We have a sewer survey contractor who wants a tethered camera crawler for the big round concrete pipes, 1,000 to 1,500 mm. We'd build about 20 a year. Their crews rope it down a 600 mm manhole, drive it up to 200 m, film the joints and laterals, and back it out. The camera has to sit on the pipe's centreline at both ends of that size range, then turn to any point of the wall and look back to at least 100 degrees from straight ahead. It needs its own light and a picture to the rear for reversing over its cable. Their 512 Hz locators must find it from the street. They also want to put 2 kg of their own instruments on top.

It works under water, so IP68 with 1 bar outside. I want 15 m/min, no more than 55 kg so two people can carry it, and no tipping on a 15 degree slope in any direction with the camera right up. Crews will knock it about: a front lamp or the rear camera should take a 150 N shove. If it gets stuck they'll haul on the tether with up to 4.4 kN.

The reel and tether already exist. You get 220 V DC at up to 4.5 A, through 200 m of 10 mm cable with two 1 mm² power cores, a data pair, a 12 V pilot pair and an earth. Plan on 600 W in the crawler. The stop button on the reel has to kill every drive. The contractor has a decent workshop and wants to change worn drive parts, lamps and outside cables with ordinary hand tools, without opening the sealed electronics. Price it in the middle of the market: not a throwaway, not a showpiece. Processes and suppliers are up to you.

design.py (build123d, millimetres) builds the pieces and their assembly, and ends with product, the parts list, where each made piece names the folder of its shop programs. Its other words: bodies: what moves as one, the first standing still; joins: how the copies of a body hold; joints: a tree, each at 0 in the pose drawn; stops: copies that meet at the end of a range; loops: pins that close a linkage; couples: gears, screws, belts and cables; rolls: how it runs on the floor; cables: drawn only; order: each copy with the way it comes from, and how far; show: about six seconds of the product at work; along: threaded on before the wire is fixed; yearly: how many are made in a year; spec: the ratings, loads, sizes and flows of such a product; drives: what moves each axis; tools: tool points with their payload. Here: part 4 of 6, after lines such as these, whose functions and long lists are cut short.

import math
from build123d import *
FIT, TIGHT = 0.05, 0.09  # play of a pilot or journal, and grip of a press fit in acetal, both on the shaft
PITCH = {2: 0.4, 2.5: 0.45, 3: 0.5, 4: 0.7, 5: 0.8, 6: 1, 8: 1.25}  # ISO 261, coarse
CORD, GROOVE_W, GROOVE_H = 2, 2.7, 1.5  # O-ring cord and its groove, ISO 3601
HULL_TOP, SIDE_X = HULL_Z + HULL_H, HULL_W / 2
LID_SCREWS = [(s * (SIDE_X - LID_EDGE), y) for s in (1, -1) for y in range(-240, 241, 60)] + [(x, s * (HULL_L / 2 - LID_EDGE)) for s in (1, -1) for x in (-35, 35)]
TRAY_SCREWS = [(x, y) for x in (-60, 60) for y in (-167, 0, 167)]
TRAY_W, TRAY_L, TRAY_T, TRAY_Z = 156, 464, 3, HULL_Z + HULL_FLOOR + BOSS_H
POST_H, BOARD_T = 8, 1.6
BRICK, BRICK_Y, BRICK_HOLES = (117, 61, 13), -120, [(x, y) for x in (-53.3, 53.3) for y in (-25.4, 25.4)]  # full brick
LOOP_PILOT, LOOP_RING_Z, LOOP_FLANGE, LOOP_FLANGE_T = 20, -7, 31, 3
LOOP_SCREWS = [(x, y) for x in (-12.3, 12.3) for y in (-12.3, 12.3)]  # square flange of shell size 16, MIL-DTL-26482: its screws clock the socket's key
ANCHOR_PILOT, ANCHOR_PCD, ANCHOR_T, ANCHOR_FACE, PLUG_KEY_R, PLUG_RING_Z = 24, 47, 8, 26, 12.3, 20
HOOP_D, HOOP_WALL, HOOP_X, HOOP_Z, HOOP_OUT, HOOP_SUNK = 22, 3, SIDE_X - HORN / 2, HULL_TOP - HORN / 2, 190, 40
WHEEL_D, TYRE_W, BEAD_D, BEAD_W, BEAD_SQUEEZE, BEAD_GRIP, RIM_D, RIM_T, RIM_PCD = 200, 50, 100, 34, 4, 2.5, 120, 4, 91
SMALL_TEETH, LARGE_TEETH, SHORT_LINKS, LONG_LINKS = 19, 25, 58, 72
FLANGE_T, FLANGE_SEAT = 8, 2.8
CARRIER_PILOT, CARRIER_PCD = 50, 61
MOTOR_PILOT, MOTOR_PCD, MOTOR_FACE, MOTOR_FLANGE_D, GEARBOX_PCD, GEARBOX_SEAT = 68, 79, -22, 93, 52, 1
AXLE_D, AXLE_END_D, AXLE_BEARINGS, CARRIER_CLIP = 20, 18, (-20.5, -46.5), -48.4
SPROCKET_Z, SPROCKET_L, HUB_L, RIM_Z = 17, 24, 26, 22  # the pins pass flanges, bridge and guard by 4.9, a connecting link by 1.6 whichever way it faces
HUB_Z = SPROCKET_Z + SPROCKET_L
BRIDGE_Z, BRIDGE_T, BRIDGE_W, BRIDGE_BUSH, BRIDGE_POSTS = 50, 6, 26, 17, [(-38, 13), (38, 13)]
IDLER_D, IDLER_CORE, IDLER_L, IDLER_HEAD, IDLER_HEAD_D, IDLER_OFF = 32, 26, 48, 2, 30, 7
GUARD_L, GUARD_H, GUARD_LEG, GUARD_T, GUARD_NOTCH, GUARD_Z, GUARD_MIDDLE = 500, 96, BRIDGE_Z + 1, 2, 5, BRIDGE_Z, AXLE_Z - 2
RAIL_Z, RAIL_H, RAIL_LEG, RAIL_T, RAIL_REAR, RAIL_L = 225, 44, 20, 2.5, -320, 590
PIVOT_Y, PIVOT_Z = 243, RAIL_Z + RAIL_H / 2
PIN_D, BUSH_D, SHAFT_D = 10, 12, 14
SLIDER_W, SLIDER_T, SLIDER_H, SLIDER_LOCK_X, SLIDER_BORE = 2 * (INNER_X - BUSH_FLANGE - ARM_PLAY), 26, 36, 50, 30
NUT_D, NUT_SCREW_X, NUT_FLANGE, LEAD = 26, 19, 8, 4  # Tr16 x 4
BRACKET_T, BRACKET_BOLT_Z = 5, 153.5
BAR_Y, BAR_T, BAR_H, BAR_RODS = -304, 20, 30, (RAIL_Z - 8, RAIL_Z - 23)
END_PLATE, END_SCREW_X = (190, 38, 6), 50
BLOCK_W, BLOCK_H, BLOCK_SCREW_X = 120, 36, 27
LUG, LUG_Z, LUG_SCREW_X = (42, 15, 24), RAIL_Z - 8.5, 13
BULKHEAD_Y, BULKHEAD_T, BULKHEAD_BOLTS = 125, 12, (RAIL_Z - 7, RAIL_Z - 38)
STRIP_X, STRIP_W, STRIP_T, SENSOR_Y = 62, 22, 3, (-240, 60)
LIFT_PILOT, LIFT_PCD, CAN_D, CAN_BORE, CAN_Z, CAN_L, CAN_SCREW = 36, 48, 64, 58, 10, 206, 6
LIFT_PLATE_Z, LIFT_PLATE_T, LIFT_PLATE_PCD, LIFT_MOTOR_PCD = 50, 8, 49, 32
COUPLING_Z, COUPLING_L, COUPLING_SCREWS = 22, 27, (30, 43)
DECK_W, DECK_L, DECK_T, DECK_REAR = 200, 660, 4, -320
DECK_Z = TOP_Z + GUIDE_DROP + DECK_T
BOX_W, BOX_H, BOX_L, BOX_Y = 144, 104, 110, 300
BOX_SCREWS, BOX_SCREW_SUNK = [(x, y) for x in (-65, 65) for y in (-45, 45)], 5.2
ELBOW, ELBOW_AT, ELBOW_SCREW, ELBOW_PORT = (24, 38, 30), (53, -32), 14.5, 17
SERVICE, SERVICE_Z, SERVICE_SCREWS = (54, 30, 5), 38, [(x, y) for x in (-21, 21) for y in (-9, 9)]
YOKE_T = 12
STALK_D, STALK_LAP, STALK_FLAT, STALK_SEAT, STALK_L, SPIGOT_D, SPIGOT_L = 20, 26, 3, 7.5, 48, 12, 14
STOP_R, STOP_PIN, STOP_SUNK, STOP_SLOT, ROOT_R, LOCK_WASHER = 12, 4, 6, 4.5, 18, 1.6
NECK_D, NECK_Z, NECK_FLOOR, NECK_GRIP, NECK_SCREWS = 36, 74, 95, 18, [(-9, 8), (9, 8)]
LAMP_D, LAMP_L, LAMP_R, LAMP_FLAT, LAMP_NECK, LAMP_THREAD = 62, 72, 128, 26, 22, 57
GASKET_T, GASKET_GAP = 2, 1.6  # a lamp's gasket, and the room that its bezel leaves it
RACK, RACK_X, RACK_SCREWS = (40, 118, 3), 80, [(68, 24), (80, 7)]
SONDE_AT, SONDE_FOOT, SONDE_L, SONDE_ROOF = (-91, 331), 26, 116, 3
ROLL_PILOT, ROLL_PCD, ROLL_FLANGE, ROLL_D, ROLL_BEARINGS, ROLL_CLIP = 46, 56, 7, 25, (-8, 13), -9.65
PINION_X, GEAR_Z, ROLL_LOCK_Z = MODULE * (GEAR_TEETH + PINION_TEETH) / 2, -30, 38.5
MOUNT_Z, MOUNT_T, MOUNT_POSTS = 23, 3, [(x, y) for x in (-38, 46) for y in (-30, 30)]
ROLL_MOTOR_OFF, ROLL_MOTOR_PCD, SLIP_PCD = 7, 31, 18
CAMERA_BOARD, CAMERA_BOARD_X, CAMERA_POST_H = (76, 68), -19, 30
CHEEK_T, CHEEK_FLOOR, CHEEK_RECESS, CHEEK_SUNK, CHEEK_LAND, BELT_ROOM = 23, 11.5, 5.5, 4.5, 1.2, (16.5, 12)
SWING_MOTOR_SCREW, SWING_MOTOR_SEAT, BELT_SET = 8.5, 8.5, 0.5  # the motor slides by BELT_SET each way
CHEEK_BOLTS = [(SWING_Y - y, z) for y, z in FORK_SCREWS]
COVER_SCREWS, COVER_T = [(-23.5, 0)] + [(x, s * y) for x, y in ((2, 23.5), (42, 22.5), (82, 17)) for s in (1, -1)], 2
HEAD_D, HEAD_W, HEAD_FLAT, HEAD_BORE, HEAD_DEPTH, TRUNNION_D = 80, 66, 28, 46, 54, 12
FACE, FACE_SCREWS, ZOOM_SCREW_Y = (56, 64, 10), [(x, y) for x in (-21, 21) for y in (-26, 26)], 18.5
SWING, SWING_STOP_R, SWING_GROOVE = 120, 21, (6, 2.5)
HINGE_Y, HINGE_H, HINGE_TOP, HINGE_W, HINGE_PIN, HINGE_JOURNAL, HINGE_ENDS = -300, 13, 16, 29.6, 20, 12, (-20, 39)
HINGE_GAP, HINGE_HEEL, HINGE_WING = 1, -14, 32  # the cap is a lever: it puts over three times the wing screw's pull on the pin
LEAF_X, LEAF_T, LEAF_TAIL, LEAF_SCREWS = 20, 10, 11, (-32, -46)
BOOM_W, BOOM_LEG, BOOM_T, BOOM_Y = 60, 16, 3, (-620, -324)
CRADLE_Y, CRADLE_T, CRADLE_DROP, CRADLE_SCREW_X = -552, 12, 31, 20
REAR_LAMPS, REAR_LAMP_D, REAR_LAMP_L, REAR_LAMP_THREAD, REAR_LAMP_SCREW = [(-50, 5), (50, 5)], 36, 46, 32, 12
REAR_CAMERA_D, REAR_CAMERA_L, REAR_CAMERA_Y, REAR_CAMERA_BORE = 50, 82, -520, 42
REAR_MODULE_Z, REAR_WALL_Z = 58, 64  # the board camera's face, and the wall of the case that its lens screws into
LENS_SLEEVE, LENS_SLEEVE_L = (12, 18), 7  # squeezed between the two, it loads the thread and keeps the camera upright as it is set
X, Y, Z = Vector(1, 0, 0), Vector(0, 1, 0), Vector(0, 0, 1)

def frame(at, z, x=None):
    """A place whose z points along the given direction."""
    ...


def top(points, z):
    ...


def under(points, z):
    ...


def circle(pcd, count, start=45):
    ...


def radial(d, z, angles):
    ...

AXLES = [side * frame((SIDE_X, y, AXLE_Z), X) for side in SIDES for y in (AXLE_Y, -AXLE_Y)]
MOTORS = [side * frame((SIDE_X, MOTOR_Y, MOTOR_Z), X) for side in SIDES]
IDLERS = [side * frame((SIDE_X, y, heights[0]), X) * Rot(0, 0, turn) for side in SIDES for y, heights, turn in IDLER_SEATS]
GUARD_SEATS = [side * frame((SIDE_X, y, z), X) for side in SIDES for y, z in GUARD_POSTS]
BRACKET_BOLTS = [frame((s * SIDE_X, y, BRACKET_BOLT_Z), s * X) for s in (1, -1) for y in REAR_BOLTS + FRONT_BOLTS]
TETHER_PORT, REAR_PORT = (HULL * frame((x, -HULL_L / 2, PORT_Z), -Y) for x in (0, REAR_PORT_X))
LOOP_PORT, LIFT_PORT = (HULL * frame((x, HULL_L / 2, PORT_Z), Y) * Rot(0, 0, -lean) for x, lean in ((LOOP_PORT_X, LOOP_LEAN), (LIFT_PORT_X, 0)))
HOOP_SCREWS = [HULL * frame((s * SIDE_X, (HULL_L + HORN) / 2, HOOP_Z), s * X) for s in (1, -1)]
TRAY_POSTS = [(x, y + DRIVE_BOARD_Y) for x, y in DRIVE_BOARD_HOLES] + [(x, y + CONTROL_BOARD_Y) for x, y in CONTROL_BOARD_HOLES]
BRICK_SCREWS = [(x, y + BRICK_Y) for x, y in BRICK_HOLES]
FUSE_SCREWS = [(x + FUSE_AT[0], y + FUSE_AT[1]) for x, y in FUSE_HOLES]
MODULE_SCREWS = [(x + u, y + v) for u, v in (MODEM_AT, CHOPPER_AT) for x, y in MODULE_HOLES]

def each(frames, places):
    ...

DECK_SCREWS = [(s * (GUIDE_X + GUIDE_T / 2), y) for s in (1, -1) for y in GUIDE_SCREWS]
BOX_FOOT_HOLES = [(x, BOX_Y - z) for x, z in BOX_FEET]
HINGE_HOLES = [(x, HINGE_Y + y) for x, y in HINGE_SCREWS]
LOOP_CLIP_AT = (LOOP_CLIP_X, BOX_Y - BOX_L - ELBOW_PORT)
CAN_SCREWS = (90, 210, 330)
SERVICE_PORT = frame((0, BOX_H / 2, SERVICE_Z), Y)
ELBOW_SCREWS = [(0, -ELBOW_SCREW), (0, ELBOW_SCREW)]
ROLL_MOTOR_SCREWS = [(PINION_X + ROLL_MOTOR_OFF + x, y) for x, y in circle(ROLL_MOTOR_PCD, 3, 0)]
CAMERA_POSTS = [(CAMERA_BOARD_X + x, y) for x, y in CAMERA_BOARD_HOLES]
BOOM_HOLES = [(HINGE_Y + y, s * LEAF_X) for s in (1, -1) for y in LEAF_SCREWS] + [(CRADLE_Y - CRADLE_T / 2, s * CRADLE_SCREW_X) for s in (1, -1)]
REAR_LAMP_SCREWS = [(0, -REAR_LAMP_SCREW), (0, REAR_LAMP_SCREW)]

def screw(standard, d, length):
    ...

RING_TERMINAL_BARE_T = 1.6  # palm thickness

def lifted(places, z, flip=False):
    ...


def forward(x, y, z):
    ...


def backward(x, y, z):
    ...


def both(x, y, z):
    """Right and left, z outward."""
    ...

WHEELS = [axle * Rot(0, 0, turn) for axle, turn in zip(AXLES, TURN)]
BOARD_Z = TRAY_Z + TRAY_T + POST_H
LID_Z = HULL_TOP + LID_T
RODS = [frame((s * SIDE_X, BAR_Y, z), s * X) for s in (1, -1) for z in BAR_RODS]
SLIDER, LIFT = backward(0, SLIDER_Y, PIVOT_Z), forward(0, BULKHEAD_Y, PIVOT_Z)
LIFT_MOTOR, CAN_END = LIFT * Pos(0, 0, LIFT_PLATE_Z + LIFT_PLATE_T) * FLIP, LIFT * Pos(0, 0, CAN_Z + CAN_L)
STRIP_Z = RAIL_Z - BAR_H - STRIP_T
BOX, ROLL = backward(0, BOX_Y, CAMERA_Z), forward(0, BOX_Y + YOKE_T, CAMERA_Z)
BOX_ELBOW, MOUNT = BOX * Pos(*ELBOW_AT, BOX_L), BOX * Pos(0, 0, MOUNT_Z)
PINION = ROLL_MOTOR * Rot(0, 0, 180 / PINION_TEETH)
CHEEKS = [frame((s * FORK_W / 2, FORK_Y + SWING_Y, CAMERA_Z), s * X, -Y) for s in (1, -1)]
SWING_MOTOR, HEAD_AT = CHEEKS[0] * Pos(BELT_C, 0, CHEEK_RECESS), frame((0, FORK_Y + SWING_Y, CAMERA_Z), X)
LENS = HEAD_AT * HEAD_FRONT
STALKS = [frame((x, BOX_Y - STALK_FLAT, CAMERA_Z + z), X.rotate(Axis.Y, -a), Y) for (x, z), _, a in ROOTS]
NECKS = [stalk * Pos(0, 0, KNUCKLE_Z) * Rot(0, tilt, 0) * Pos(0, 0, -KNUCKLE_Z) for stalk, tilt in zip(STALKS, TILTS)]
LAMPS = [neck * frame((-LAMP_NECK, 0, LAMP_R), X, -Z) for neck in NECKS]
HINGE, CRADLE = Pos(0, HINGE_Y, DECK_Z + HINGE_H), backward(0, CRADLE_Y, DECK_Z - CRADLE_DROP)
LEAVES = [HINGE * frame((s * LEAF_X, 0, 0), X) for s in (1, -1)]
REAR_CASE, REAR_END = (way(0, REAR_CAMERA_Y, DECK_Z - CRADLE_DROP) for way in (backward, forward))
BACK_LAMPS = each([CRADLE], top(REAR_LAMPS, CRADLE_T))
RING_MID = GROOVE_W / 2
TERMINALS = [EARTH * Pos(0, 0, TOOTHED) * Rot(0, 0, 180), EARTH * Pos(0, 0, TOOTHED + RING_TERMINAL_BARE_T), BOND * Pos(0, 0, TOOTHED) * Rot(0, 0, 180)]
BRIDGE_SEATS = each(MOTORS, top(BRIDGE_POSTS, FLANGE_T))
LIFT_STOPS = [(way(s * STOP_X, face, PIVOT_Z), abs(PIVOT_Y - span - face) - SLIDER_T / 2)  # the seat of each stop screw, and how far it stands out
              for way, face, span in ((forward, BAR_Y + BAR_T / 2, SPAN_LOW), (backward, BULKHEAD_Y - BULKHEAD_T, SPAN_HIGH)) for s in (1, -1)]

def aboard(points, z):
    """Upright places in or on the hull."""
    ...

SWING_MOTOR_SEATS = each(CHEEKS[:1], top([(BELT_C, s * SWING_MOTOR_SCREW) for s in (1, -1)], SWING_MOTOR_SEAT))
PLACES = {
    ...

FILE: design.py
    "Hinge wing screw": [HINGE * Pos(0, HINGE_WING, HINGE_TOP)],
    "Hinge leaf": LEAVES,
    "Boom pin": [HINGE * frame((0, 0, 0), X)],
    "Boom": [frame((0, BOOM_Y[0], DECK_Z), -Z, Y)],
    "Leaf nut": under([(x, y) for y, x in BOOM_HOLES[:4]], DECK_Z - BOOM_T),
    "Rear cradle": [CRADLE],
    "Rear camera case": [REAR_CASE],
    "Rear window": lifted([REAR_CASE], 70),
    "Rear camera": lifted([REAR_CASE], REAR_MODULE_Z),
    "Lens sleeve": lifted([REAR_CASE], (REAR_MODULE_Z + REAR_WALL_Z - LENS_SLEEVE_L) / 2),
    "Rear camera cap": [REAR_END],
    "Rear cap O-ring": lifted([REAR_END], RING_MID - 11.2),
    "Rear lamp body": BACK_LAMPS,
    "Rear bulb": lifted(BACK_LAMPS, REAR_LAMP_L),
    "Rear bulb holder": lifted(BACK_LAMPS, REAR_LAMP_L - 28),
    "Rear lamp gasket": lifted(BACK_LAMPS, REAR_LAMP_L + (GASKET_GAP - GASKET_T) / 2),
    "Rear lamp glass": lifted(BACK_LAMPS, REAR_LAMP_L + GASKET_GAP),
    "Rear lamp bezel": lifted(BACK_LAMPS, REAR_LAMP_L),
}

CAP, DOME, SUNK, GRUB = "ISO4762", "ISO7380", "ISO10642", "ISO4026"
# Screws in tapped holes are set with medium thread locker, which also keeps stainless steel and aluminium apart; wing screws, levers and earth screws are not.
SCREWS = {  # standard, thread, length, places
    "Lid screw": (CAP, 5, 14, aboard(LID_SCREWS, LID_Z)),
    "Tray screw": (CAP, 4, 10, aboard(TRAY_SCREWS, TRAY_Z + TRAY_T)),
    "Board screw": (DOME, 3, 6, aboard(TRAY_POSTS, BOARD_Z + BOARD_T) + each([MOUNT], top(CAMERA_POSTS, MOUNT_T + CAMERA_POST_H + BOARD_T))),
    "Converter screw": (CAP, 3, 16, aboard(BRICK_SCREWS, TRAY_Z + TRAY_T + BRICK[2])),
    "Fuse screw": (CAP, 3, 5, aboard(FUSE_SCREWS, TRAY_Z + TRAY_T + 2)),
    "Module screw": (CAP, 3, 5, aboard(MODULE_SCREWS, TRAY_Z + TRAY_T + 2)),
    "Earth screw": (CAP, 4, 10, lifted(TERMINALS[1:], RING_TERMINAL_BARE_T)),
    "Hoop set screw": (GRUB, 5, 8, lifted(HOOP_SCREWS, HOOP_X + HOOP_D / 2 + 8 - SIDE_X)),
    "Loop socket screw": (CAP, 3, 10, each([LOOP_PORT], top(LOOP_SCREWS, LOOP_FLANGE_T))),
    "Flange screw": (CAP, 5, 10, each(AXLES, top(circle(CARRIER_PCD, 4), FLANGE_SEAT)) + each(MOTORS, top(circle(MOTOR_PCD, 4), FLANGE_SEAT))),
    "Gearbox screw": (CAP, 5, 35, each(MOTORS, top(circle(GEARBOX_PCD, 4, 0), GEARBOX_SEAT + 1))),
    "Sprocket set screw": (GRUB, 5, 5, each(MOTORS, radial(29, SPROCKET_Z + SPROCKET_L / 2, [0]))),
    "Rim screw": (CAP, 4, 12, each(WHEELS, top(circle(RIM_PCD, 6, 0), HUB_Z + RIM_Z + BEAD_W + RIM_T))),
    "Wheel screw": (CAP, 6, 16, lifted(WHEELS, HUB_Z + HUB_L + 2)),
    "Bridge screw": (DOME, 6, 55, lifted(BRIDGE_SEATS, BRIDGE_Z + BRIDGE_T - FLANGE_T)),
    "Tensioner screw": (CAP, 6, 55, lifted(IDLERS, IDLER_L)),
    "Guard screw": (DOME, 5, 10, lifted(GUARD_SEATS, GUARD_Z + GUARD_T)),
    "Anchor screw": (CAP, 6, 20, each([TETHER_PORT], top(circle(ANCHOR_PCD, 4), ANCHOR_T))),
    "Bracket screw": (DOME, 6, 12, lifted(BRACKET_BOLTS, BRACKET_T)),
    "Bar stud": ("ROD", 6, 40, lifted(RODS, 25)),
    "Bulkhead screw": (CAP, 6, 16, [place for z in BULKHEAD_BOLTS for place in both(SIDE_X + BRACKET_T, BULKHEAD_Y - BULKHEAD_T / 2, z)]),
    "Lug screw": (CAP, 5, 30, [forward(s * LUG_SCREW_X, BAR_Y + BAR_T / 2, LUG_Z) for s in (1, -1)]),
    "Block screw": (CAP, 6, 40, [Pos(-BLOCK_SCREW_X, BAR_Y, RAIL_Z + BLOCK_H - 6.5)]),
    "End plate screw": (SUNK, 5, 16, [backward(s * END_SCREW_X, BAR_Y - BAR_T / 2 - END_PLATE[2], PIVOT_Z) for s in (1, -1)]),
    "Strip screw": (CAP, 5, 12, under([(STRIP_X, BAR_Y), (STRIP_X, BULKHEAD_Y - BULKHEAD_T / 2)], STRIP_Z)),
    "Lead nut screw": (CAP, 5, 20, each([SLIDER], top([(-NUT_SCREW_X, 0), (NUT_SCREW_X, 0)], SLIDER_T / 2 + NUT_FLANGE))),
    "Pin lock screw": (CAP, 5, 10, each([SLIDER], top([(-SLIDER_LOCK_X, 0), (SLIDER_LOCK_X, 0)], (PIN_D - 0.03) / 2 + 10))),
    "Pivot screw": (DOME, 8, 16, lifted(PLACES["Pivot washer"], 3)),
    "Stop screw": (CAP, 8, 30, [seat * Pos(0, 0, out - 8) for seat, out in LIFT_STOPS]),
    "Deck screw": (SUNK, 4, 10, top(DECK_SCREWS, DECK_Z)),
    "Housing screw": (CAP, 5, 20, each([LIFT], under(circle(LIFT_PCD, 4), -BULKHEAD_T))),
    "Lift plate screw": (CAP, 3, 14, each([LIFT_MOTOR], under(circle(LIFT_PLATE_PCD, 4), 0))),
    "Lift motor screw": (CAP, 4, 16, each([LIFT], under(circle(LIFT_MOTOR_PCD, 4), LIFT_PLATE_Z - 2))),
    "Coupling set screw": (GRUB, 4, 6, [LIFT * place for z in COUPLING_SCREWS for place in radial(18, z, [0])]),
    "Can screw": (DOME, 3, 8, each([LIFT], radial(CAN_D, CAN_Z + CAN_SCREW, CAN_SCREWS)) + each([CAN_END], radial(CAN_D, -CAN_SCREW, CAN_SCREWS))),
    "Foot screw": (CAP, 5, 12, under(BOX_FOOT_HOLES + [SONDE_AT], DECK_Z - DECK_T)),
    "Yoke screw": (CAP, 5, 16, each([BOX], under(BOX_SCREWS, BOX_SCREW_SUNK - YOKE_T))),
    "Block cover screw": (CAP, 5, 14, each([BOX], top(BOX_SCREWS, BOX_L - BOX_SCREW_SUNK))),
    "Elbow screw": (CAP, 4, 35, each([BOX_ELBOW], top(ELBOW_SCREWS, ELBOW[2]))),
    "Service screw": (CAP, 3, 8, each([BOX * SERVICE_PORT], top(SERVICE_SCREWS, SERVICE[2] - 1.5))),
    "Rack screw": (CAP, 4, 10, each([BOX], under(RACK_SCREWS, -YOKE_T - RACK[2]))),
    "Roll housing screw": (CAP, 4, 14, each([ROLL], top(circle(ROLL_PCD, 4), ROLL_FLANGE))),
    "Gear set screw": (GRUB, 4, 6, each([ROLL], radial(ROLL_D + 10, GEAR_Z + 4.5, [90]))),
    "Pinion set screw": (GRUB, 3, 4, each([PINION], radial(13, 12, [0]))),
    "Mount screw": (CAP, 4, 10, each([MOUNT], top(MOUNT_POSTS, MOUNT_T))),
    "Roll motor screw": (CAP, 3, 6, each([MOUNT], under(ROLL_MOTOR_SCREWS, 0))),
    "Slip ring screw": (CAP, 2, 6, each([MOUNT], top(circle(SLIP_PCD, 3, 60), MOUNT_T + 2))),
    "Fork set screw": (GRUB, 5, 12, each([ROLL], radial(ROLL_D + 22, ROLL_LOCK_Z, [90]))),
    "Fork screw": (CAP, 4, 25, each(CHEEKS, top(CHEEK_BOLTS, CHEEK_T - CHEEK_SUNK))),
    "Cover screw": (DOME, 3, 8, each(CHEEKS, top(COVER_SCREWS, CHEEK_T + COVER_T))),
    "Swing motor screw": (CAP, 2, 6, lifted(SWING_MOTOR_SEATS, 0.3)),
    "Swing stop screw": (CAP, 3, 5, [HEAD_AT * Pos(-SWING_STOP_R, 0, HEAD_W / 2)]),
    "Face screw": (CAP, 3, 12, each([LENS], top(FACE_SCREWS, FACE[2] - 3.5))),
    "Zoom screw": (CAP, 2, 6, each([LENS], under([(0, s * ZOOM_SCREW_Y) for s in (1, -1)], -2))),
    "Clip screw": (CAP, 4, 10, under([LOOP_CLIP_AT], DECK_Z - DECK_T)),
    "Knuckle set screw": (GRUB, 4, 6, each(STALKS, radial(SPIGOT_D - FIT + 12, STALK_L + SPIGOT_L / 2, [270]))),
    "Knuckle clamp screw": (CAP, 5, 20, lifted(PLACES["Knuckle lock washer"], LOCK_WASHER)),
    "Neck screw": (CAP, 4, 25, each(NECKS, under(NECK_SCREWS, LAMP_R - LAMP_FLAT - NECK_GRIP))),
    "Hinge screw": (CAP, 4, 12, under(HINGE_HOLES, DECK_Z - DECK_T)),
    "Heel screw": (DOME, 5, 25, [HINGE * Pos(0, HINGE_HEEL, HINGE_TOP)]),
    "Leaf set screw": (GRUB, 4, 8, each(LEAVES, radial(2 * HINGE_H, 0, [90]))),
    "Leaf screw": (CAP, 4, 20, top([(x, y) for y, x in BOOM_HOLES[:4]], DECK_Z + LEAF_TAIL)),
    "Cradle screw": (DOME, 4, 8, top([(x, y) for y, x in BOOM_HOLES[4:]], DECK_Z)),
    "Cradle set screw": (GRUB, 4, 6, each([CRADLE], radial(REAR_CAMERA_D - FIT + 12, CRADLE_T / 2, [270]))),
    "Rear cap screw": (DOME, 3, 8, each([REAR_CASE], radial(REAR_CAMERA_D - FIT, 4.5, [0, 180]))),
    "Rear lamp screw": (CAP, 3, 16, each(BACK_LAMPS, under(REAR_LAMP_SCREWS, -CRADLE_T))),
}
PLACES |= {name: entry[3] for name, entry in SCREWS.items()}
GEARBOX_SCREWS, LIFT_MOTOR_SCREWS = circle(GEARBOX_PCD, 4, 0), circle(LIFT_MOTOR_PCD, 4)
ROLL_MOTOR_HOLES, SWING_MOTOR_HOLES = [(PINION_X - x, y) for x, y in ROLL_MOTOR_SCREWS], [(0, s * SWING_MOTOR_SCREW) for s in (1, -1)]


def laid(name, piece=None):
    """The copies of a piece; a screw is drawn from its entry."""
    piece = piece or screw(*SCREWS[name][:3])
    return [place * piece for place in PLACES[name]]


# ---------------------------------------------------------------- materials and bought parts
ALU, SHEET, STEEL, BAR, HARD, POM = "aluminium 6061-T6", "aluminium 5052-H32", "stainless steel 304", "stainless steel 316", "stainless steel 420", "acetal (POM)"
BRIGHT, POLISHED, BLACK, GREY, WHITE, INOX = "aluminium", "polished aluminium", "#1c1b22 anodised aluminium", "#3b3f3c anodised aluminium", "white paint", "stainless steel"
MADE = {  # material, finish: pieces
    (ALU, GREY): ["Hull", "Lid", "Axle carrier", "Motor flange", "Cross bar", "Chain tensioner", "Nose hoop"],
    (ALU, BRIGHT): ["Arm", "Wheel hub", "Rim ring", "Rear bracket", "Front bracket", "Tow lug", "Screw block", "End plate", "Bulkhead", "Slider", "Spacer", "Lift housing", "Lift motor plate",
                    "Motor can", "Can cap", "Cable elbow", "Service plate", "Hinge block", "Hinge cap", "Hinge leaf", "Rear cradle", "Rear camera case", "Rear camera cap", "Rear lamp body",
                    "Rear lamp bezel", "Lamp bezel", "Sonde post", "Shaft bridge"],
    (ALU, BLACK): ["Deck rail", "Camera block", "Block cover", "Lamp yoke", "Roll housing", "Fork base", "Fork arm", "Camera head", "Head face", "Stalk", "Neck collar"],
    (ALU, WHITE): ["Knuckle", "Lamp neck", "Lamp body"],
    (SHEET, BRIGHT): ["Tray", "Motor mount", "Sensor strip"],
    (ALU, POLISHED): ["Deck"],
    (SHEET, POLISHED): ["Boom"],
    (SHEET, BLACK): ["Chain guard", "Accessory rack", "Arm cover", "Loop stay"],
    (STEEL, INOX): ["Rail"],
    (HARD, INOX): ["Thrust collar"],
    (BAR, INOX): ["Axle", "Tether anchor", "Slider pin", "Pivot pin", "Centre shaft", "Front shaft", "Rear shaft", "Coupling", "Roll shaft", "Roll pinion", "Boom pin"],
    ("brass C360", "brass"): ["Roll gear"],
    (POM, "black plastic"): ["Tensioner roller", "Shoe", "Deck roller"],
    (POM, "white plastic"): ["Sonde case"],
    ("FR4", "green plastic"): ["Drive board", "Control board", "Camera board"],
}


def thread(male, d, pitch, start, end, at=(0, 0)):
    return {"male": male, "d": d, "pitch": pitch, "from": [*at, start], "to": [*at, end]}


CUT_THREADS = {
    "Lamp body": [thread(True, LAMP_THREAD, 1, LAMP_L - 9, LAMP_L)],
    "Lamp bezel": [thread(False, LAMP_THREAD, 1, -12, -2)],
    "Rear lamp body": [thread(True, REAR_LAMP_THREAD, 1, REAR_LAMP_L - 7.5, REAR_LAMP_L)],
    "Rear lamp bezel": [thread(False, REAR_LAMP_THREAD, 1, -10, -2)],
    "Sonde post": [thread(True, 28, 1, SONDE_FOOT + 3, SONDE_FOOT + 11)],
    "Sonde case": [thread(False, 28, 1, 3, 12)],
    "Tether anchor": [thread(True, 30, 1.5, 12, 26)],
    "Cross bar": [{"male": False, "d": 6, "pitch": 1, "from": [s * SIDE_X, 0, z - RAIL_Z], "to": [s * (SIDE_X - 17), 0, z - RAIL_Z]} for s in (1, -1) for z in BAR_RODS],
}


def unit(name, material, finish, grams, *threads, **more):
    return {"bought": name, "material": material, "finish": finish, "grams": grams, **({"threads": list(threads)} if threads else {}), **more}


def standard(name, **more):
    return {"bought": name, "material": "stainless steel A2", "finish": INOX, **more}


def rubber(name, material="rubber NBR", **more):
    return {"bought": name, "material": material, "finish": "black rubber", **more}


def rings(name, bearing, **more):
    return {f"{name} {side} ring": {"bought": bearing, **more} for side in ("outer", "inner")}


def motor(name, rating, grams, shaft_grams, points, d, deep):
    return {name: unit(rating, "steel and zinc", "zinc steel", grams, *[thread(False, d, PITCH[d], 0, -deep, at) for at in points]), f"{name} shaft": unit(rating, INOX, "steel", shaft_grams)}


def post(d, length, stud, grams, material="brass", finish="nickel"):
    return unit(f"hexagon standoff M{d} x {length}, male and female", material, finish, grams, thread(True, d, PITCH[d], 0, -stud), thread(False, d, PITCH[d], length, length - min(length - 1.5, 9)))


LEAD_SCREW, SLIP_RING = "lead screw Tr16 x 4, stainless, rolled, ends turned, with bronze flange nut", "capsule slip ring 12.5 mm, 12 ways, 2 A, for HD video"
TETHER_PLUG = "tether plug, keyed, 6 shrouded female contacts and earth, 250 V 8 A, 5 kN, IP68, with nut M30 x 1.5 and bend guard"
SENSOR, LOOP_PLUG = "inductive proximity sensor M12, 4 mm on all metals, 24 V, PNP, IP68", "moulded cable plug, keyed, 8 contacts, 60 V 10 A, swivel nut M20 x 1, for 16 mm cable, IP68"
M8_SOCKET, M8_PLUG = "sealed M8 panel socket, 3 contacts, body M10 x 0.75, 60 V 3 A", "moulded cable plug M8 A, 3 pins, 60 V, 3 A, IP68"
BOUGHT = {
    **{name: standard(f"{kind} M{d}x{length}") for name, (kind, d, length, _) in SCREWS.items()},
    **{name: rubber(f"ORING {bore}x{CORD}") for name, bore in (("Carrier O-ring", 47), ("Flange O-ring", 65), ("Anchor O-ring", 21), ("Can O-ring", 55), ("Elbow O-ring", 14), ("Service O-ring", 16),
                                                              ("Sonde O-ring", 25), ("Roll O-ring", 43), ("Shaft O-ring", 19), ("Fork O-ring", 34), ("Face O-ring", 49.5), ("Rear cap O-ring", 39), ("Plug O-ring", 17),
                                                              ("Loop socket O-ring", 17))},
    "Lid O-ring": rubber("O-ring 430 x 3, NBR 70", grams=12),
    "Block O-ring": rubber("O-ring 128 x 2, NBR 70", grams=2),
    "Cover O-ring": rubber("O-ring 76 x 2, NBR 70", grams=1),
    **{name: rubber(f"rotary shaft seal {size}, short lip for 5 bar, nbr, stainless spring", grams=grams)
       for name, size, grams in (("Axle seal", "20 x 35 x 7", 10), ("Motor seal", "15 x 26 x 7", 6), ("Lift seal", "15 x 24 x 7", 4), ("Roll seal", "25 x 35 x 7", 7), ("Swing seal", "12 x 19 x 5", 2))},
    **{name: unit(f"thin-walled wear sleeve for a {d} shaft, {length} long, hardened stainless, ground", INOX, "steel", grams)
       for name, d, length, grams in (("Axle sleeve", AXLE_D, 15, 1.9), ("Roll sleeve", ROLL_D, 10, 1.6), ("Trunnion sleeve", TRUNNION_D, 7, 0.5))},
    **rings("Axle bearing", "BEARING 6004"), **rings("Motor bearing", "BEARING 6002"), **rings("Roll bearing", "BEARING 6805"), **rings("Swing bearing", "BEARING 6801"),
    **{f"Thrust bearing {side} ring": unit("double-row angular contact ball bearing 3200, 10 x 30 x 14", "bearing steel", "steel", grams) for side, grams in (("outer", 38), ("inner", 13))},
    **{name: unit(size, "stainless spring steel", "steel", grams, flexible=True) for name, size, grams in (("Carrier circlip", "bore circlip DIN 472 42 x 1.75", 5), ("Lift circlip", "bore circlip DIN 472 30 x 1.2", 2),
                                                                                                         ("Roll circlip", "bore circlip DIN 472 37 x 1.5", 4), ("Trunnion circlip", "shaft circlip DIN 471 12 x 1", 0.5))},
    "Pivot clip": standard("DIN6799 8", flexible=True),
    **motor("Drive motor", "planetary gear motor 62 mm, 24 V 90 W, 36 rpm, 18 N m, encoder, long keyed shaft, hardened and ground", 1900, 119, GEARBOX_SCREWS, 5, 12),
    **motor("Lift motor", "24 V 45 W DC motor with 42 mm planetary gearbox and encoder, 110 rpm, 2.7 N m", 700, 12, LIFT_MOTOR_SCREWS, 4, 8),
    **motor("Roll motor", "gear motor 37 mm, 12 V, 20 rpm, 0.9 N m, encoder", 175, 7, ROLL_MOTOR_HOLES, 3, 4),
    **motor("Swing motor", "planetary gear motor 22 mm, 12 V, 15 rpm, 0.5 N m, encoder", 85, 2, SWING_MOTOR_HOLES, 2, 4),
    "Axle key": unit("parallel key DIN6885 A 6 x 6 x 18, stainless", INOX, "steel", 4.7),
    "Motor key": unit("parallel key DIN6885 A 5 x 5 x 18, stainless", INOX, "steel", 3.3),
    "Axle sprocket": unit("sprocket 06B-1, 25 teeth, bore 18, keyway 6, stainless", INOX, "steel", 274),
    "Motor sprocket": unit("double sprocket for two chains 06B-1, 19 teeth, bore 15, keyway 5, stainless", INOX, "steel", 237, {"male": False, "d": 5, "pitch": 0.8, "from": [15, 0, SPROCKET_L / 2], "to": [9.8, 0, SPROCKET_L / 2]}),
    "Short chain": unit(f"roller chain 06B-1, simplex, {SHORT_LINKS} pitches with connecting link, 9 kN, zinc-flake coated against corrosion", "steel", "zinc steel", 227),
    "Long chain": unit(f"roller chain 06B-1, simplex, {LONG_LINKS} pitches with connecting link, 9 kN, zinc-flake coated against corrosion", "steel", "zinc steel", 281),
    "Bridge spacer": unit(f"round spacer 6.2 x 10 x {BRIDGE_Z - FLANGE_T}, stainless", INOX, INOX, 16),
    "Bridge bush": unit("flanged plain bush 15 x 17 x 7, flange 23, plastic", "plastic", "dark grey plastic", 0.8),
    "Guard standoff": post(5, GUARD_Z, 7, 20, INOX, INOX),
    "Tyre": rubber("knobbly pipe crawler tyre 200 x 50, round outer shoulder, for a 100 rim, solid rubber", "rubber NR", grams=1000),
    "Wheel washer": unit("large washer 6.4 x 30 x 2, stainless", INOX, INOX, 10),
    "Sealing washer": unit("bonded seal 5.7 x 9 x 1 for M5, stainless ring with nbr lip", INOX, INOX, 0.4),
    "Power converter": unit("isolated DC-DC converter 220 V to 24 V, 600 W, input 180 to 425 V, full brick", "aluminium", "black plastic", 230),
    "Fuse holder": unit("covered fuse holder with fuse 6.3 x 32, T 6.3 A, 250 V DC", "plastic", "black plastic", 12),
    "Modem": unit("video encoder and two-wire modem, AHD input, RS-485 port, line isolated 1.5 kV and surge-protected, 24 V 4 W", "aluminium", "black plastic", 55),
    "Brake chopper": unit("brake chopper for a 24 V bus, clamps at 27 V, with 50 W resistor, in an aluminium case", "aluminium", BRIGHT, 45),
    "Earth terminal": unit("bare ring terminal 2.5 mm2, M4", "copper", "tin", 1.2),
    "Earth washer": unit("toothed lock washer DIN 6798 A for M4, stainless", INOX, INOX, 0.2),
    "Pivot washer": unit("large washer ISO7094 M8, 28 x 3, stainless", INOX, INOX, 13),
    "Gland nut": unit("brass gland locknut M8 x 1.25, 11 x 2.5", "brass", "nickel", 1, thread(False, 8, 1.25, 0, 2.5)),
    "Rotor sleeve": rubber("silicone tube 5 x 8, 12 long", "silicone", grams=0.4),
    "Lens sleeve": rubber(f"silicone tube 12 x 18, {LENS_SLEEVE_L} long, 60 Shore A", "silicone", grams=1.1),
    "Board standoff": post(3, POST_H, 5, 1.5), "Camera board standoff": post(3, CAMERA_POST_H, 5, 6), "Mount standoff": post(4, MOUNT_Z, 6, 8),
    "Tether socket insert": unit("sealed panel insert 20 mm, 6 male pins and a leading earth pin, 250 V 8 A", "PEEK", "black plastic", 12),
    "Tether plug": unit(TETHER_PLUG, INOX, INOX, 260, thread(False, 30, 1.5, 14.5, 26)),
    "Tether bend guard": rubber(TETHER_PLUG, "rubber CR", grams=40),
    **{name: unit("slotted spring pin 2 x 10, stainless", INOX, INOX, 0.2) for name in ("Plug key", "Sonde pin")},
    # The hull is filled with nitrogen to 0.3 bar. The camera is only purged dry: its lips let any excess out, and its board watches the humidity
    "Fill valve": unit("tank valve M10 x 1 with sealing washer and cap", "brass", "nickel", 16, thread(True, 10, 1, 0, -5)),
    "Relief valve": unit("pressure relief valve M10 x 1, opens at 0.5 bar, with sealing washer, IP68", "brass", "nickel", 14, thread(True, 10, 1, 0, -5)),
    "Loop socket": unit("sealed panel socket, keyed, 8 contacts, 60 V 10 A, body M20 x 1.5, with leads, IP68", "brass", "black plastic", 35, thread(True, 20, 1.5, 0, -9), thread(True, 20, 1, 6, 15)),
    "Loop flange socket": unit("sealed panel socket with square flange 31, keyed, 8 contacts, 60 V 10 A, with leads, IP68", "brass", "black plastic", 42, thread(True, 20, 1, 6, 15)),
    "Loop plug": unit(f"straight {LOOP_PLUG}", "brass and polyurethane", "black plastic", 50, thread(False, 20, 1, 7, 15)),
    "Loop angled plug": unit(f"angled {LOOP_PLUG}", "brass and polyurethane", "black plastic", 50, thread(False, 20, 1, 7, 15)),
    "Loop clip": unit("pipe clip 22 mm, nylon, with brass insert M4", "PA6", "black plastic", 7, thread(False, 4, 0.7, 0, 7.5)),
    **{name: unit("nylon tie strap 4.8 x 1.3, 220 N, drawn up on the cable and cut off", "PA66", finish, 0.9, flexible=True) for name, finish in (("Loop tie", "white plastic"), ("Coil tie", "black plastic"))},
    "Hull socket": unit("sealed panel socket, keyed, 8 contacts, 60 V 5 A, body M16 x 1.5, with leads, IP68", "brass", "nickel", 20, thread(True, 16, 1.5, 0, -9), thread(True, 16, 0.75, 6, 15)),
    "Hull plug": unit("cable plug M16, keyed, 8 pins, 60 V 5 A, swivel nut, for 6 to 9 mm cable, IP68", "brass and polyurethane", "black plastic", 25, thread(False, 16, 0.75, 7, 15)),
    **{f"Gland M{d}": unit(f"brass cable gland M{d} x {pitch}, thread {reach} long, cable {grips} mm, IP68", "brass", "nickel", grams, thread(True, d, pitch, 0, -reach))
       for d, pitch, reach, grips, grams in ((8, 1.25, 6, "3 to 5", 6), (16, 1.5, 15, "5 to 9", 30))},
    "Weld stud": unit("weld stud M6 x 25, ISO 13918 PT, stainless A2", STEEL, INOX, 5, thread(True, 6, 1, 2, 25)),
    "Stud washer": standard("ISO7089 M6"), "Stud nut": standard("ISO7040 M6"), "Leaf nut": standard("ISO10511 M4"), "Stop nut": standard("ISO4032 M8"), "Swing motor washer": standard("ISO7089 M2"),
    "Stop pin": unit("slotted spring pin 4 x 10, stainless", INOX, INOX, 0.6),
    "Stalk clamp screw": unit("adjustable clamping lever M6 x 20, lever 45 mm, zinc, stainless stud", "zinc and stainless steel", "black paint", 38, thread(True, 6, 1, 0, -20)),
    **{name: unit(f"spring washer DIN 7980 for an M{d} cap screw, stainless", "stainless spring steel", INOX, 0.5) for name, d in (("Stalk lock washer", 6), ("Knuckle lock washer", 5))},
    "Ring nut": unit("ring nut M6 with 36 mm ring, stainless", INOX, INOX, 26, thread(False, 6, 1, 0, 17)),
    "Block wing screw": unit("wing screw M6 x 45, DIN 316, stainless", INOX, INOX, 20, thread(True, 6, 1, 0, -45)),
    "Hinge wing screw": unit("wing screw M6 x 25, DIN 316, stainless", INOX, INOX, 16, thread(True, 6, 1, 0, -25)),
    **{f"{side} arm bush": unit("flanged plain bush 10 x 12 x 7, flange 18, plastic", "plastic", "dark grey plastic", 0.6) for side in ("Inner", "Outer")},
    "Screw bush": unit("flanged plain bush 10 x 12 x 10, flange 18, plastic", "plastic", "dark grey plastic", 0.7),
    "Limit sensor": unit(SENSOR, "brass", "nickel", 22, thread(True, 12, 1, -9, 27)),
    "Limit sensor face": unit(SENSOR, "PBT", "#1f5fd0 plastic", 1),
    "Sensor nut": unit("panel nut M12 x 1, 17 x 4", "brass", "nickel", 4, thread(False, 12, 1, 0, 4)),
    "Lead screw": unit(LEAD_SCREW, INOX, INOX, 540, thread(True, 10, 0.75, 11.5, 19)),
    "Lead nut": unit(LEAD_SCREW, "bronze", "bronze", 140),
    "Lead screw lock nut": unit("bearing lock nut M10 x 0.75, 14 x 5", INOX, INOX, 4, thread(False, 10, 0.75, 0, 5)),
    **{f"{side} socket": unit(M8_SOCKET, "brass", "nickel", 6, thread(True, 10, 0.75, 0, -12), thread(False, 8, 1, 3, -4)) for side in ("Lamp", "Sensor")},
    **{f"{side} plug": unit(M8_PLUG, "polyurethane", "black plastic", 5, thread(True, 8, 1, 0, -6)) for side in ("Lamp", "Sensor")},
    "Home sensor": unit("Hall switch in a 4 x 8 sleeve, 3.3 V, with lead", "plastic", "black plastic", 0.5),
    "Home magnet": {"bought": "MAGNET 4x2"},
    "Head light": unit("potted white LED light 9 x 6, 12 V 0.6 W, 60 degrees, with leads, IP68", "aluminium and epoxy", "clear", 1),
    "Sonde": unit("locating sonde 512 Hz, 10 to 30 V, 0.5 W, five level ferrite coils in phase, keyed foot", "epoxy", "black plastic", 90),
    "Slip ring": unit(SLIP_RING, "plastic", "black plastic", 9), "Slip ring rotor": unit(SLIP_RING, "plastic", "black plastic", 3),
    "Fork socket": unit("round socket insert 12 mm, keyed, 12 gold contacts, 60 V 2 A, solder cups", "PEEK", "black plastic", 2),
    "Fork plug": unit("round plug insert, keyed, 12 gold pins, 60 V 2 A, with leads", "PEEK", "black plastic", 2),
    "Head connector": unit("wire-to-wire connector, plug and socket, keyed, 8 crimp contacts, 1.25 pitch, 1 A", "PA66", "white plastic", 0.6),
    "Motor pulley": unit("timing pulley GT3 3M, 12 teeth, flanged, 6 mm belt, D bore 4", "aluminium", BRIGHT, 2),
    "Head pulley": unit("timing pulley GT3 3M, 30 teeth, without flanges, 6 mm belt, D bore 12", "aluminium", BRIGHT, 11),
    "Swing belt": rubber("timing belt GT3 3M, 6 wide, endless, 204 long, 68 teeth", "rubber", grams=3, flexible=True),
    "Head window": unit("sapphire window 30 x 3", "glass", "clear", 8),
    "Rear window": unit("glass window 20 x 2", "glass", "clear", 2),
    "Zoom camera": unit("block camera 1080p, 10 x zoom, with balanced AHD line driver, 12 V 3 W", "plastic and metal", "black plastic", 90),
    "Rear camera": unit("board camera with S-mount lens and balanced AHD line driver, 12 V 1 W", "plastic and metal", "black plastic", 15, thread(True, 12, 0.5, 0, 11)),
    "Halogen bulb": unit("halogen reflector lamp MR16 GU5.3, aluminium reflector, 24 V 35 W", "glass", "chrome", 25),
    "Bulb holder": unit("ceramic lamp holder GU5.3 with leads", "ceramic", "white plastic", 8),
    "Rear bulb": unit("halogen reflector lamp MR8 GU4, 24 V 10 W", "glass", "chrome", 8),
    "Rear bulb holder": unit("ceramic lamp holder GU4 with leads", "ceramic", "white plastic", 3),
    "Lamp gasket": rubber("flat sealing ring 46 x 54 x 2, silicone", "silicone", grams=1.5),
    "Rear lamp gasket": rubber("flat sealing ring 22 x 29 x 2, silicone", "silicone", grams=0.7),
    "Lamp glass": unit("toughened borosilicate disc 54 x 4", "glass", "clear", 21),
    "Rear lamp glass": unit("borosilicate dome lens 29 mm with flange", "glass", "clear", 12),
}


# ---------------------------------------------------------------- bodies, joins and order of assembly
def some(name, *picks):
    """The names of a piece's copies, or of those picked (from 0)."""
    return [f"{name}-{k + 1}" for k in picks or range(len(PLACES[name]))]


def one(name, k=0):
    return f"{name}-{k + 1}"


def every(*names):
    return [copy for name in names for copy in some(name)]


def share(k, count, *names):
    """The k-th of so many equal shares of each piece's copies."""
    return [copy for name in names for size in [len(PLACES[name]) // count] for copy in some(name)[k * size:(k + 1) * size]]


def place_of(copy):
    name, _, number = copy.rpartition("-")
    return PLACES[name][int(number) - 1]


def spot(place, x=0, y=0, z=0):
    return [round(v, 3) for v in (place * Pos(x, y, z)).position]


def aim(place, way=Z):
    return [round(v, 6) + 0.0 for v in (place * Pos(way)).position - place.position]


def put(copies, travel=None, way=Z):
    """Steps for copies that come along their own axes; those that come the same way share a step."""
    steps = {}
    for copy in some(copies) if isinstance(copies, str) else copies:
        steps.setdefault(tuple(aim(place_of(copy), way)), []).append(copy)
    return [{"put": names, "from": list(key), "travel": travel or SCREWS[names[0].rpartition("-")[0]][2] + 12} for key, names in steps.items()]


def first(*copies):
    return [{"put": list(copies)}]


def together(copies, way, travel):
    return [{"put": copies, "from": list(way), "travel": travel}]


def group(name, way, travel, *steps):
    return [{"group": name, "steps": sum(steps, [])}] + together([f"@{name}"], way, travel)


def bearing(name, k, way, travel):
    return together([one(f"{name} {side} ring", k) for side in ("outer", "inner")], aim(PLACES[f"{name} outer ring"][k], way), travel)


def wound(*copies):
    return [{"put": [copy], "in_place": "wound"} for copy in copies]


def axle_unit(k):
    mine = lambda name: share(k, 4, name)
    return group(f"axle unit {k + 1}", aim(AXLES[k]), 70, first(*mine("Axle carrier")), put(mine("Axle seal")[:1], 70, -Z), put(mine("Axle seal")[1:], 70),
                 group(f"axle {k + 1} with bearings", aim(AXLES[k], -Z), 140, first(*mine("Axle")), bearing("Axle bearing", 2 * k, Z, 110), bearing("Axle bearing", 2 * k + 1, -Z, 20), put(mine("Axle sleeve"), 80)),
                 put(mine("Carrier circlip"), 10, -Z), put(mine("Carrier O-ring"), 50, -Z))


def motor_unit(k):
    mine = lambda name: share(k, 2, name)
    return group(f"motor unit {k + 1}", aim(MOTORS[k]), 200, first(*mine("Motor flange")), put(mine("Motor seal")[:1], 40, -Z), put(mine("Motor seal")[1:], 40),
                 group(f"motor {k + 1} with bearing", aim(MOTORS[k], -Z), 85, first(*share(k, 2, "Drive motor", "Drive motor shaft")), bearing("Motor bearing", k, Z, 80)),
                 put(mine("Sealing washer"), 12), put(mine("Gearbox screw")), put(mine("Flange O-ring"), 190, -Z))


def wheel(k):
    mine = lambda name: share(k, 4, name)
    return group(f"wheel {k + 1}", aim(AXLES[k]), 40, first(*mine("Wheel hub")), put(mine("Tyre"), 60), put(mine("Rim ring"), 10), put(mine("Rim screw")))


def bridge(k):
    return group(f"bridge {k + 1}", aim(MOTORS[k]), 15, first(one("Shaft bridge", k)), put(some("Bridge bush", k), 10))

def tensioner(k):
    return group(f"tensioner {k + 1}", aim(IDLERS[k]), 60, first(one("Chain tensioner", k)), put(some("Tensioner roller", k), 50, -Z))


def arm(k):
    bushes = share(k % 2, 2, ("Inner arm bush", "Outer arm bush")[k // 2])
    return group(f"arm {k + 1}", aim(PLACES["Arm"][k]), 40, first(one("Arm", k)), put(bushes, 10))


def rail(k):
    return group(f"rail {k + 1}", aim(PLACES["Rail"][k], -Z), 30, first(one("Rail", k)), put(share(k, 2, "Weld stud"), 10))


def lift_stop(k):
    return group(f"lift stop {k + 1}", aim(LIFT_STOPS[k][0]), 15, first(one("Stop screw", k)), put(some("Stop nut", k), 20, -Z))


def lamp(k):
    mine = lambda name: share(k, 4, name)
    return (group(f"stalk {k + 1}", -Y, 15, first(*mine("Stalk")), put(mine("Stop pin"), 12), put(mine("Knuckle"), 20), put(mine("Knuckle set screw"))) + put(mine("Stalk lock washer"), 10)
            + put(mine("Stalk clamp screw"), 30) + group(f"lamp {k + 1}", aim(NECKS[k]), 25, first(*mine("Lamp body")), put(some("Gland M8", k), 10),
                    group(f"bulb {k + 1}", aim(LAMPS[k]), 60, first(*mine("Halogen bulb")), put(mine("Bulb holder"), 10, -Z)),
                    put(mine("Lamp gasket"), 10), put(mine("Lamp glass"), 10), put(mine("Lamp bezel"), 20), put(mine("Lamp neck"), 10, -Z), put(mine("Neck screw"), 40), put(mine("Neck collar"), 10, -Z))
            + put(mine("Knuckle lock washer"), 10) + put(mine("Knuckle clamp screw")))


def rear_lamp(k):
    mine = lambda name: share(k, 2, name)
    return group(f"rear lamp {k + 1}", -Y, 25, first(*mine("Rear lamp body")), put(some("Gland M8", 5 + k), 10),
                 group(f"rear bulb {k + 1}", -Y, 35, first(*mine("Rear bulb")), put(mine("Rear bulb holder"), 10, -Z)),
                 put(mine("Rear lamp gasket"), 10), put(mine("Rear lamp glass"), 10), put(mine("Rear lamp bezel"), 30))


def cheek(k, *more):
    return group(f"fork arm {k + 1}", aim(CHEEKS[k]), 70, first(one("Fork arm", k)), put(some("Swing seal", k), 30, -Z), bearing("Swing bearing", k, Z, 25), *more)


# Every lead of the hull ends in a socket of its walls. A socket's crimped contacts are fed through its hole and then clicked into their board plug, so the
# tractor is wired, shut and leak-tested on its own; lift, deck and boom are plugged in from outside at the end.
TRACTOR = sum([
    first(one("Hull")),
    group("electronics", Z, 110, first(one("Tray")), put("Board standoff", 10), put("Power converter", 10), put("Converter screw"), put("Fuse holder", 10), put("Fuse screw"),
          put(every("Modem", "Brake chopper"), 10), put("Module screw"), put("Drive board", 10), put("Control board", 10), put(some("Board screw")[:8])),
    put("Tray screw"), put("Earth washer", 110), put(some("Earth terminal", 0, 2), 110), put(some("Earth terminal", 1), 110), put("Earth screw"),
    *map(axle_unit, range(4)), *map(motor_unit, range(2)), put("Flange screw"),
    group("tether socket", -Y, 25, first(one("Tether anchor")), put("Tether socket insert", 50), put("Plug key", 10), put("Anchor O-ring", 15, -Z)), put("Anchor screw"),
    put(some("Hull socket", 0, 1), 15), put("Sensor socket", 20),
    group("loop socket", Y, 15, first(one("Loop flange socket")), put("Loop socket O-ring", 10, -Z)), put("Loop socket screw"), put("Nose hoop", 50, Y), put("Hoop set screw", 20),
    put("Lid O-ring", 10), put("Lid", 10), put("Lid screw"), put(some("Fill valve", 0), 10), put("Relief valve", 10)], [])
LIFT_UNIT = group(
    "lift", Z, 60, first(one("Slider")), together(every("Lead screw", "Lead nut"), -Y, 380), put("Lead nut screw"), put("Thrust collar", 55),
    group("bulkhead", Y, 60, first(one("Bulkhead")), put("Lift housing", 20), put("Housing screw"), put("Lift seal", 70, -Z), lift_stop(2), lift_stop(3)),
    bearing("Thrust bearing", 0, Z, 60), put("Lift circlip", 45), put("Lead screw lock nut", 45), put("Coupling", 35), put(some("Coupling set screw", 0), 30),
    group("lift motor", Y, 25, first(one("Lift motor plate")), together(every("Lift motor", "Lift motor shaft"), Y, 30), put("Lift motor screw")),
    put("Lift plate screw"), put(some("Coupling set screw", 1), 30), put(some("Can O-ring", 0), 180), put("Motor can", 190),
    group("can cap", Y, 25, first(one("Can cap")), put(some("Can O-ring", 1), 10, -Z), put(some("Hull socket", 2), 15)), put("Can screw"),
    group("rear end", -Y, 25, first(one("Cross bar")), put("Tow lug", 10, -Y), put("Lug screw"), put("Screw block", 10), put("Block screw"), put("Block wing screw", 55),
          put("Screw bush", 15), lift_stop(0), lift_stop(1), put("End plate", 10), put("End plate screw"), put("Bar stud", 25)),
    group("sensors", -Z, 45, first(one("Sensor strip")), *[together(share(k, 2, "Limit sensor", "Limit sensor face"), Z, 20) for k in range(2)], put("Sensor nut", 40)), put("Strip screw"),
    put("Slider pin", 35), put("Pin lock screw"), arm(0), put("Centre shaft", 25, -Z), put("Front shaft", 35, -Z), arm(1), arm(2), put("Rear shaft", 25, -Z), arm(3),
    put("Pivot pin", 15, -Z), put("Pivot clip", 14, X), put("Spacer", 35), put("Shoe", 25), put("Deck roller", 20), rail(0), rail(1), put("Pivot washer", 10), put("Pivot screw"),
    put(some("Rear bracket", 0) + some("Front bracket", 0), 30), put(some("Rear bracket", 1) + some("Front bracket", 1), 30, -Z),
    put("Loop stay", 25, -Z), put("Stud washer", 25), put("Stud nut", 25), put("Ring nut", 25), put("Bulkhead screw"), put(some("Deck rail", 0), 15), put(some("Deck rail", 1), 15, -Z))
RUNNING_GEAR = sum([
    put("Axle key", 10, X), put("Motor key", 10, X), put(some("Axle sprocket", 0, 2), 65), put(some("Axle sprocket", 1, 3), 65, -Z), put("Motor sprocket", 45), put("Sprocket set screw", 18),
    wound(*every("Short chain", "Long chain")), put("Bridge spacer", 50), *map(bridge, range(2)), put("Bridge screw"), *map(tensioner, range(4)), put("Tensioner screw"),
    put("Guard standoff", 60), put("Chain guard", 70, -Z), put("Guard screw"),
    *map(wheel, range(4)), put("Wheel washer", 50), put("Wheel screw", 60)], [])
# The fork is wired on its own. Its plug's leads go to the swing motor before that slides in, and through the left arm's hole; the head's lead comes out of its trunnion.
# Their crimped contacts are clicked into the head connector before the cover goes on. The slip ring's leads are fed through the roll shaft and soldered to the socket,
# which is then pushed home, key toward the flat. The closed fork plugs onto the shaft, and comes off with its set screw alone.
CAMERA_FORK = group(
    "fork", Y, 35, first(one("Fork base")), put("Fork plug", 25, -Z), put("Fork O-ring", 10),
    cheek(0, together(every("Swing motor", "Swing motor shaft"), -X, 30), put("Swing motor washer", 25), put("Swing motor screw", 25)),
    group("head", -X, 30, first(one("Camera head")), put("Swing stop screw"), put(some("Home magnet", 1), 10, -Z), put("Trunnion sleeve", 30), put("Face O-ring", 10),
          group("face", Y, 60, first(one("Head face")), put("Head window", 10), put("Head light", 10), put("Zoom camera", 10, -Z), put("Zoom screw")), put("Face screw")),
    cheek(1, put(some("Home sensor", 1), 25)), put("Fork screw"), put("Trunnion circlip", 20), put("Motor pulley", 15), put("Head pulley", 15), wound(one("Swing belt")),
    put("Head connector", 15), put("Cover O-ring", 10), put("Arm cover", 10), put("Cover screw"))
CAMERA_UNIT = group(
    "camera", Z, 20, first(one("Camera block")), put(some("Block O-ring", 1), 10), put("Block cover", 10), put("Block cover screw"),
    put("Lamp socket", 20), put("Elbow O-ring", 10), put("Cable elbow", 10), put("Elbow screw"), put("Loop socket", 15),
    put("Service O-ring", 10), put("Service plate", 10), put("Service screw"), put(some("Fill valve", 1), 10), put(some("Block O-ring", 0), 10, -Z),
    group("yoke", Y, 105, first(one("Lamp yoke")),
          group("roll unit", Y, 40, first(one("Roll housing")), put("Roll seal", 50, -Z),
                group("roll shaft with bearings", -Y, 70, first(one("Roll shaft")), bearing("Roll bearing", 0, -Z, 35), bearing("Roll bearing", 1, Z, 40), put("Roll sleeve", 35)),
                put("Roll circlip", 30, -Z), put("Roll O-ring", 35, -Z), put("Shaft O-ring", 10)),
          put("Roll housing screw"), put("Roll gear", 20, -Z), put("Gear set screw"), put(some("Home magnet", 0), 10, -Z), put("Rotor sleeve", 15, -Z), put("Mount standoff", 12),
          group("roll drive", -Y, 30, first(one("Motor mount")), together(every("Roll motor", "Roll motor shaft"), -Y, 30), put("Roll motor screw"), put("Roll pinion", 20), put("Pinion set screw"),
                together(every("Slip ring", "Slip ring rotor"), -Y, 25), put("Slip ring screw"), put(some("Home sensor", 0), 12)),
          put("Mount screw"), put("Fork socket", 20), put("Camera board standoff", 10), put("Camera board", 10), put(some("Board screw")[8:])),
    put("Yoke screw"), put("Accessory rack", 10, -Z), put("Rack screw"), CAMERA_FORK, put("Fork set screw", 20), put("Lamp plug", 12))
REAR_UNIT = group(
    "boom", Z, 30, first(one("Boom")), group("hinge", Z, 10, first(one("Boom pin")), put(some("Hinge leaf", 0), 20), put(some("Hinge leaf", 1), 20, -Z), put("Leaf set screw")),
    put("Leaf screw"), put("Leaf nut", 12), put("Rear cradle", 20, -Y), put("Cradle screw"), rear_lamp(0), rear_lamp(1), put("Rear lamp screw"),
    group("rear camera", Y, 60, first(one("Rear camera case")), put("Rear window", 20), group("rear camera with sleeve", Y, 75, first(one("Rear camera")), put("Lens sleeve", 15)),
          group("rear cap", Y, 20, first(one("Rear camera cap")), put("Rear cap O-ring", 10, -Z), put("Gland M16", 20), put(some("Gland M8", 7, 8), 10)), put("Rear cap screw")),
    put("Cradle set screw"))
DECK_UNIT = group(
    "deck", Z, 20, first(one("Deck")), CAMERA_UNIT, put(some("Foot screw")[:4]), *map(lamp, range(4)),
    group("sonde", Z, 10, first(one("Sonde post")), put("Sonde pin", 12), put("Sonde O-ring", 20), put("Sonde", 10),
          group("sonde case", Z, 115, first(one("Sonde case")), put(some("Gland M8", 4), 10), put("Gland nut", 120))), put(some("Foot screw", 4)),
    put("Hinge block", 10), put("Hinge screw"), REAR_UNIT, put("Hinge cap", 20), put("Heel screw"), put("Hinge wing screw", 30),
    put("Loop plug", 15), put("Loop clip", 110, -X), put("Clip screw"))
PLUGGING = sum([[{"put": some("Loop angled plug"), "path": [[0, 60, 0], [0, 0, 70], [0, 200, 0]]}], put("Hull plug", 15), put("Sensor plug", 12), [{"put": [copy], "in_place": "tied"} for copy in every("Loop tie", "Coil tie")],
                group("tether", -Y, 20, first(*every("Tether plug", "Tether bend guard")), wound(one("Plug O-ring")))], [])
ORDER = TRACTOR + LIFT_UNIT + put("Bracket screw") + RUNNING_GEAR + DECK_UNIT + put("Deck screw") + PLUGGING

WHEEL_NAMES, DRIVE_NAMES = ["right front wheel", "right rear wheel", "left rear wheel", "left front wheel"], ["right motor", "left motor"]
LAMP_NAMES = ["right", "upper right", "upper left", "left"]
BODIES = {
    "hull": some("Hull"),
    **{name: share(k, 4, "Axle", "Axle sleeve", "Axle bearing inner ring", "Axle key", "Axle sprocket", "Wheel hub", "Tyre", "Rim ring", "Rim screw", "Wheel washer", "Wheel screw") for k, name in enumerate(WHEEL_NAMES)},
    **{name: share(k, 2, "Drive motor shaft", "Motor bearing inner ring", "Motor key", "Motor sprocket", "Sprocket set screw") for k, name in enumerate(DRIVE_NAMES)},
    "lead screw": every("Lead screw", "Thrust collar", "Thrust bearing inner ring", "Lead screw lock nut", "Coupling", "Coupling set screw", "Lift motor shaft"),
    "slider": every("Slider", "Lead nut", "Lead nut screw", "Slider pin", "Pin lock screw", "Shoe") + some("Spacer", 0, 1),
    "inner arms": share(0, 2, "Arm", "Pivot clip") + every("Inner arm bush", "Centre shaft"),
    "outer arms": share(1, 2, "Arm") + every("Outer arm bush", "Rear shaft", "Deck roller"),
    "deck": every("Deck", "Deck rail", "Deck screw", "Front shaft", "Camera block", "Block O-ring", "Lamp socket", "Lamp plug", "Cable elbow", "Elbow O-ring", "Elbow screw", "Service plate", "Service O-ring",
                  "Service screw", "Foot screw", "Lamp yoke", "Yoke screw", "Stalk lock washer", "Stalk clamp screw", "Accessory rack", "Rack screw", "Sonde post", "Sonde pin", "Sonde O-ring", "Sonde", "Sonde case", "Roll housing",
                  "Roll housing screw", "Roll O-ring", "Roll seal", "Roll bearing outer ring", "Roll circlip", "Roll motor", "Roll motor screw", "Mount standoff", "Motor mount", "Mount screw", "Slip ring",
                  "Slip ring screw", "Camera board standoff", "Camera board", "Hinge block", "Hinge screw", "Hinge cap", "Heel screw", "Hinge wing screw", "Gland nut",
                  "Block cover", "Block cover screw", "Loop plug", "Loop clip", "Clip screw")
    + some("Spacer", 2, 3) + some("Board screw")[8:] + some("Fill valve", 1) + some("Loop socket") + some("Gland M8", 4) + some("Home sensor", 0),
    "roll pinion": every("Roll motor shaft", "Roll pinion", "Pinion set screw"),
    "fork": every("Roll shaft", "Roll sleeve", "Roll bearing inner ring", "Shaft O-ring", "Roll gear", "Gear set screw", "Slip ring rotor", "Rotor sleeve", "Fork base", "Fork set screw", "Fork O-ring", "Fork arm", "Fork screw", "Swing seal",
                  "Swing bearing outer ring", "Swing motor", "Swing motor washer", "Swing motor screw", "Swing belt", "Cover O-ring", "Arm cover", "Cover screw", "Fork socket", "Fork plug", "Head connector")
    + some("Home magnet", 0) + some("Home sensor", 1),
    "swing pulley": every("Swing motor shaft", "Motor pulley"),
    "head": every("Camera head", "Swing stop screw", "Swing bearing inner ring", "Trunnion circlip", "Head pulley", "Face O-ring", "Head face", "Face screw", "Head window", "Zoom camera", "Zoom screw",
                  "Trunnion sleeve", "Head light") + some("Home magnet", 1),
    **{f"{name} stalk": share(k, 4, "Stalk", "Stop pin", "Knuckle", "Knuckle set screw") for k, name in enumerate(LAMP_NAMES)},
    **{f"{name} lamp": share(k, 4, "Lamp neck", "Neck collar", "Knuckle lock washer", "Knuckle clamp screw", "Neck screw", "Lamp body", "Halogen bulb", "Bulb holder", "Lamp gasket", "Lamp glass", "Lamp bezel") + some("Gland M8", k)
       for k, name in enumerate(LAMP_NAMES)},
    "boom": every("Boom", "Hinge leaf", "Boom pin", "Leaf set screw", "Leaf screw", "Leaf nut", "Rear cradle", "Cradle screw", "Cradle set screw", "Rear camera case", "Rear window", "Rear camera", "Lens sleeve",
                  "Rear camera cap", "Rear cap O-ring", "Rear cap screw", "Rear lamp body", "Rear lamp screw", "Rear bulb", "Rear bulb holder", "Rear lamp gasket", "Rear lamp glass", "Rear lamp bezel")
    + some("Gland M16") + some("Gland M8", 5, 6, 7, 8),
}


def joined(name, host, how):
    """Each copy of a piece with the copy of its host that it belongs to."""
    copies, hosts = some(name), some(host)
    return [[copy, hosts[k * len(hosts) // len(copies)], how] for k, copy in enumerate(copies)]
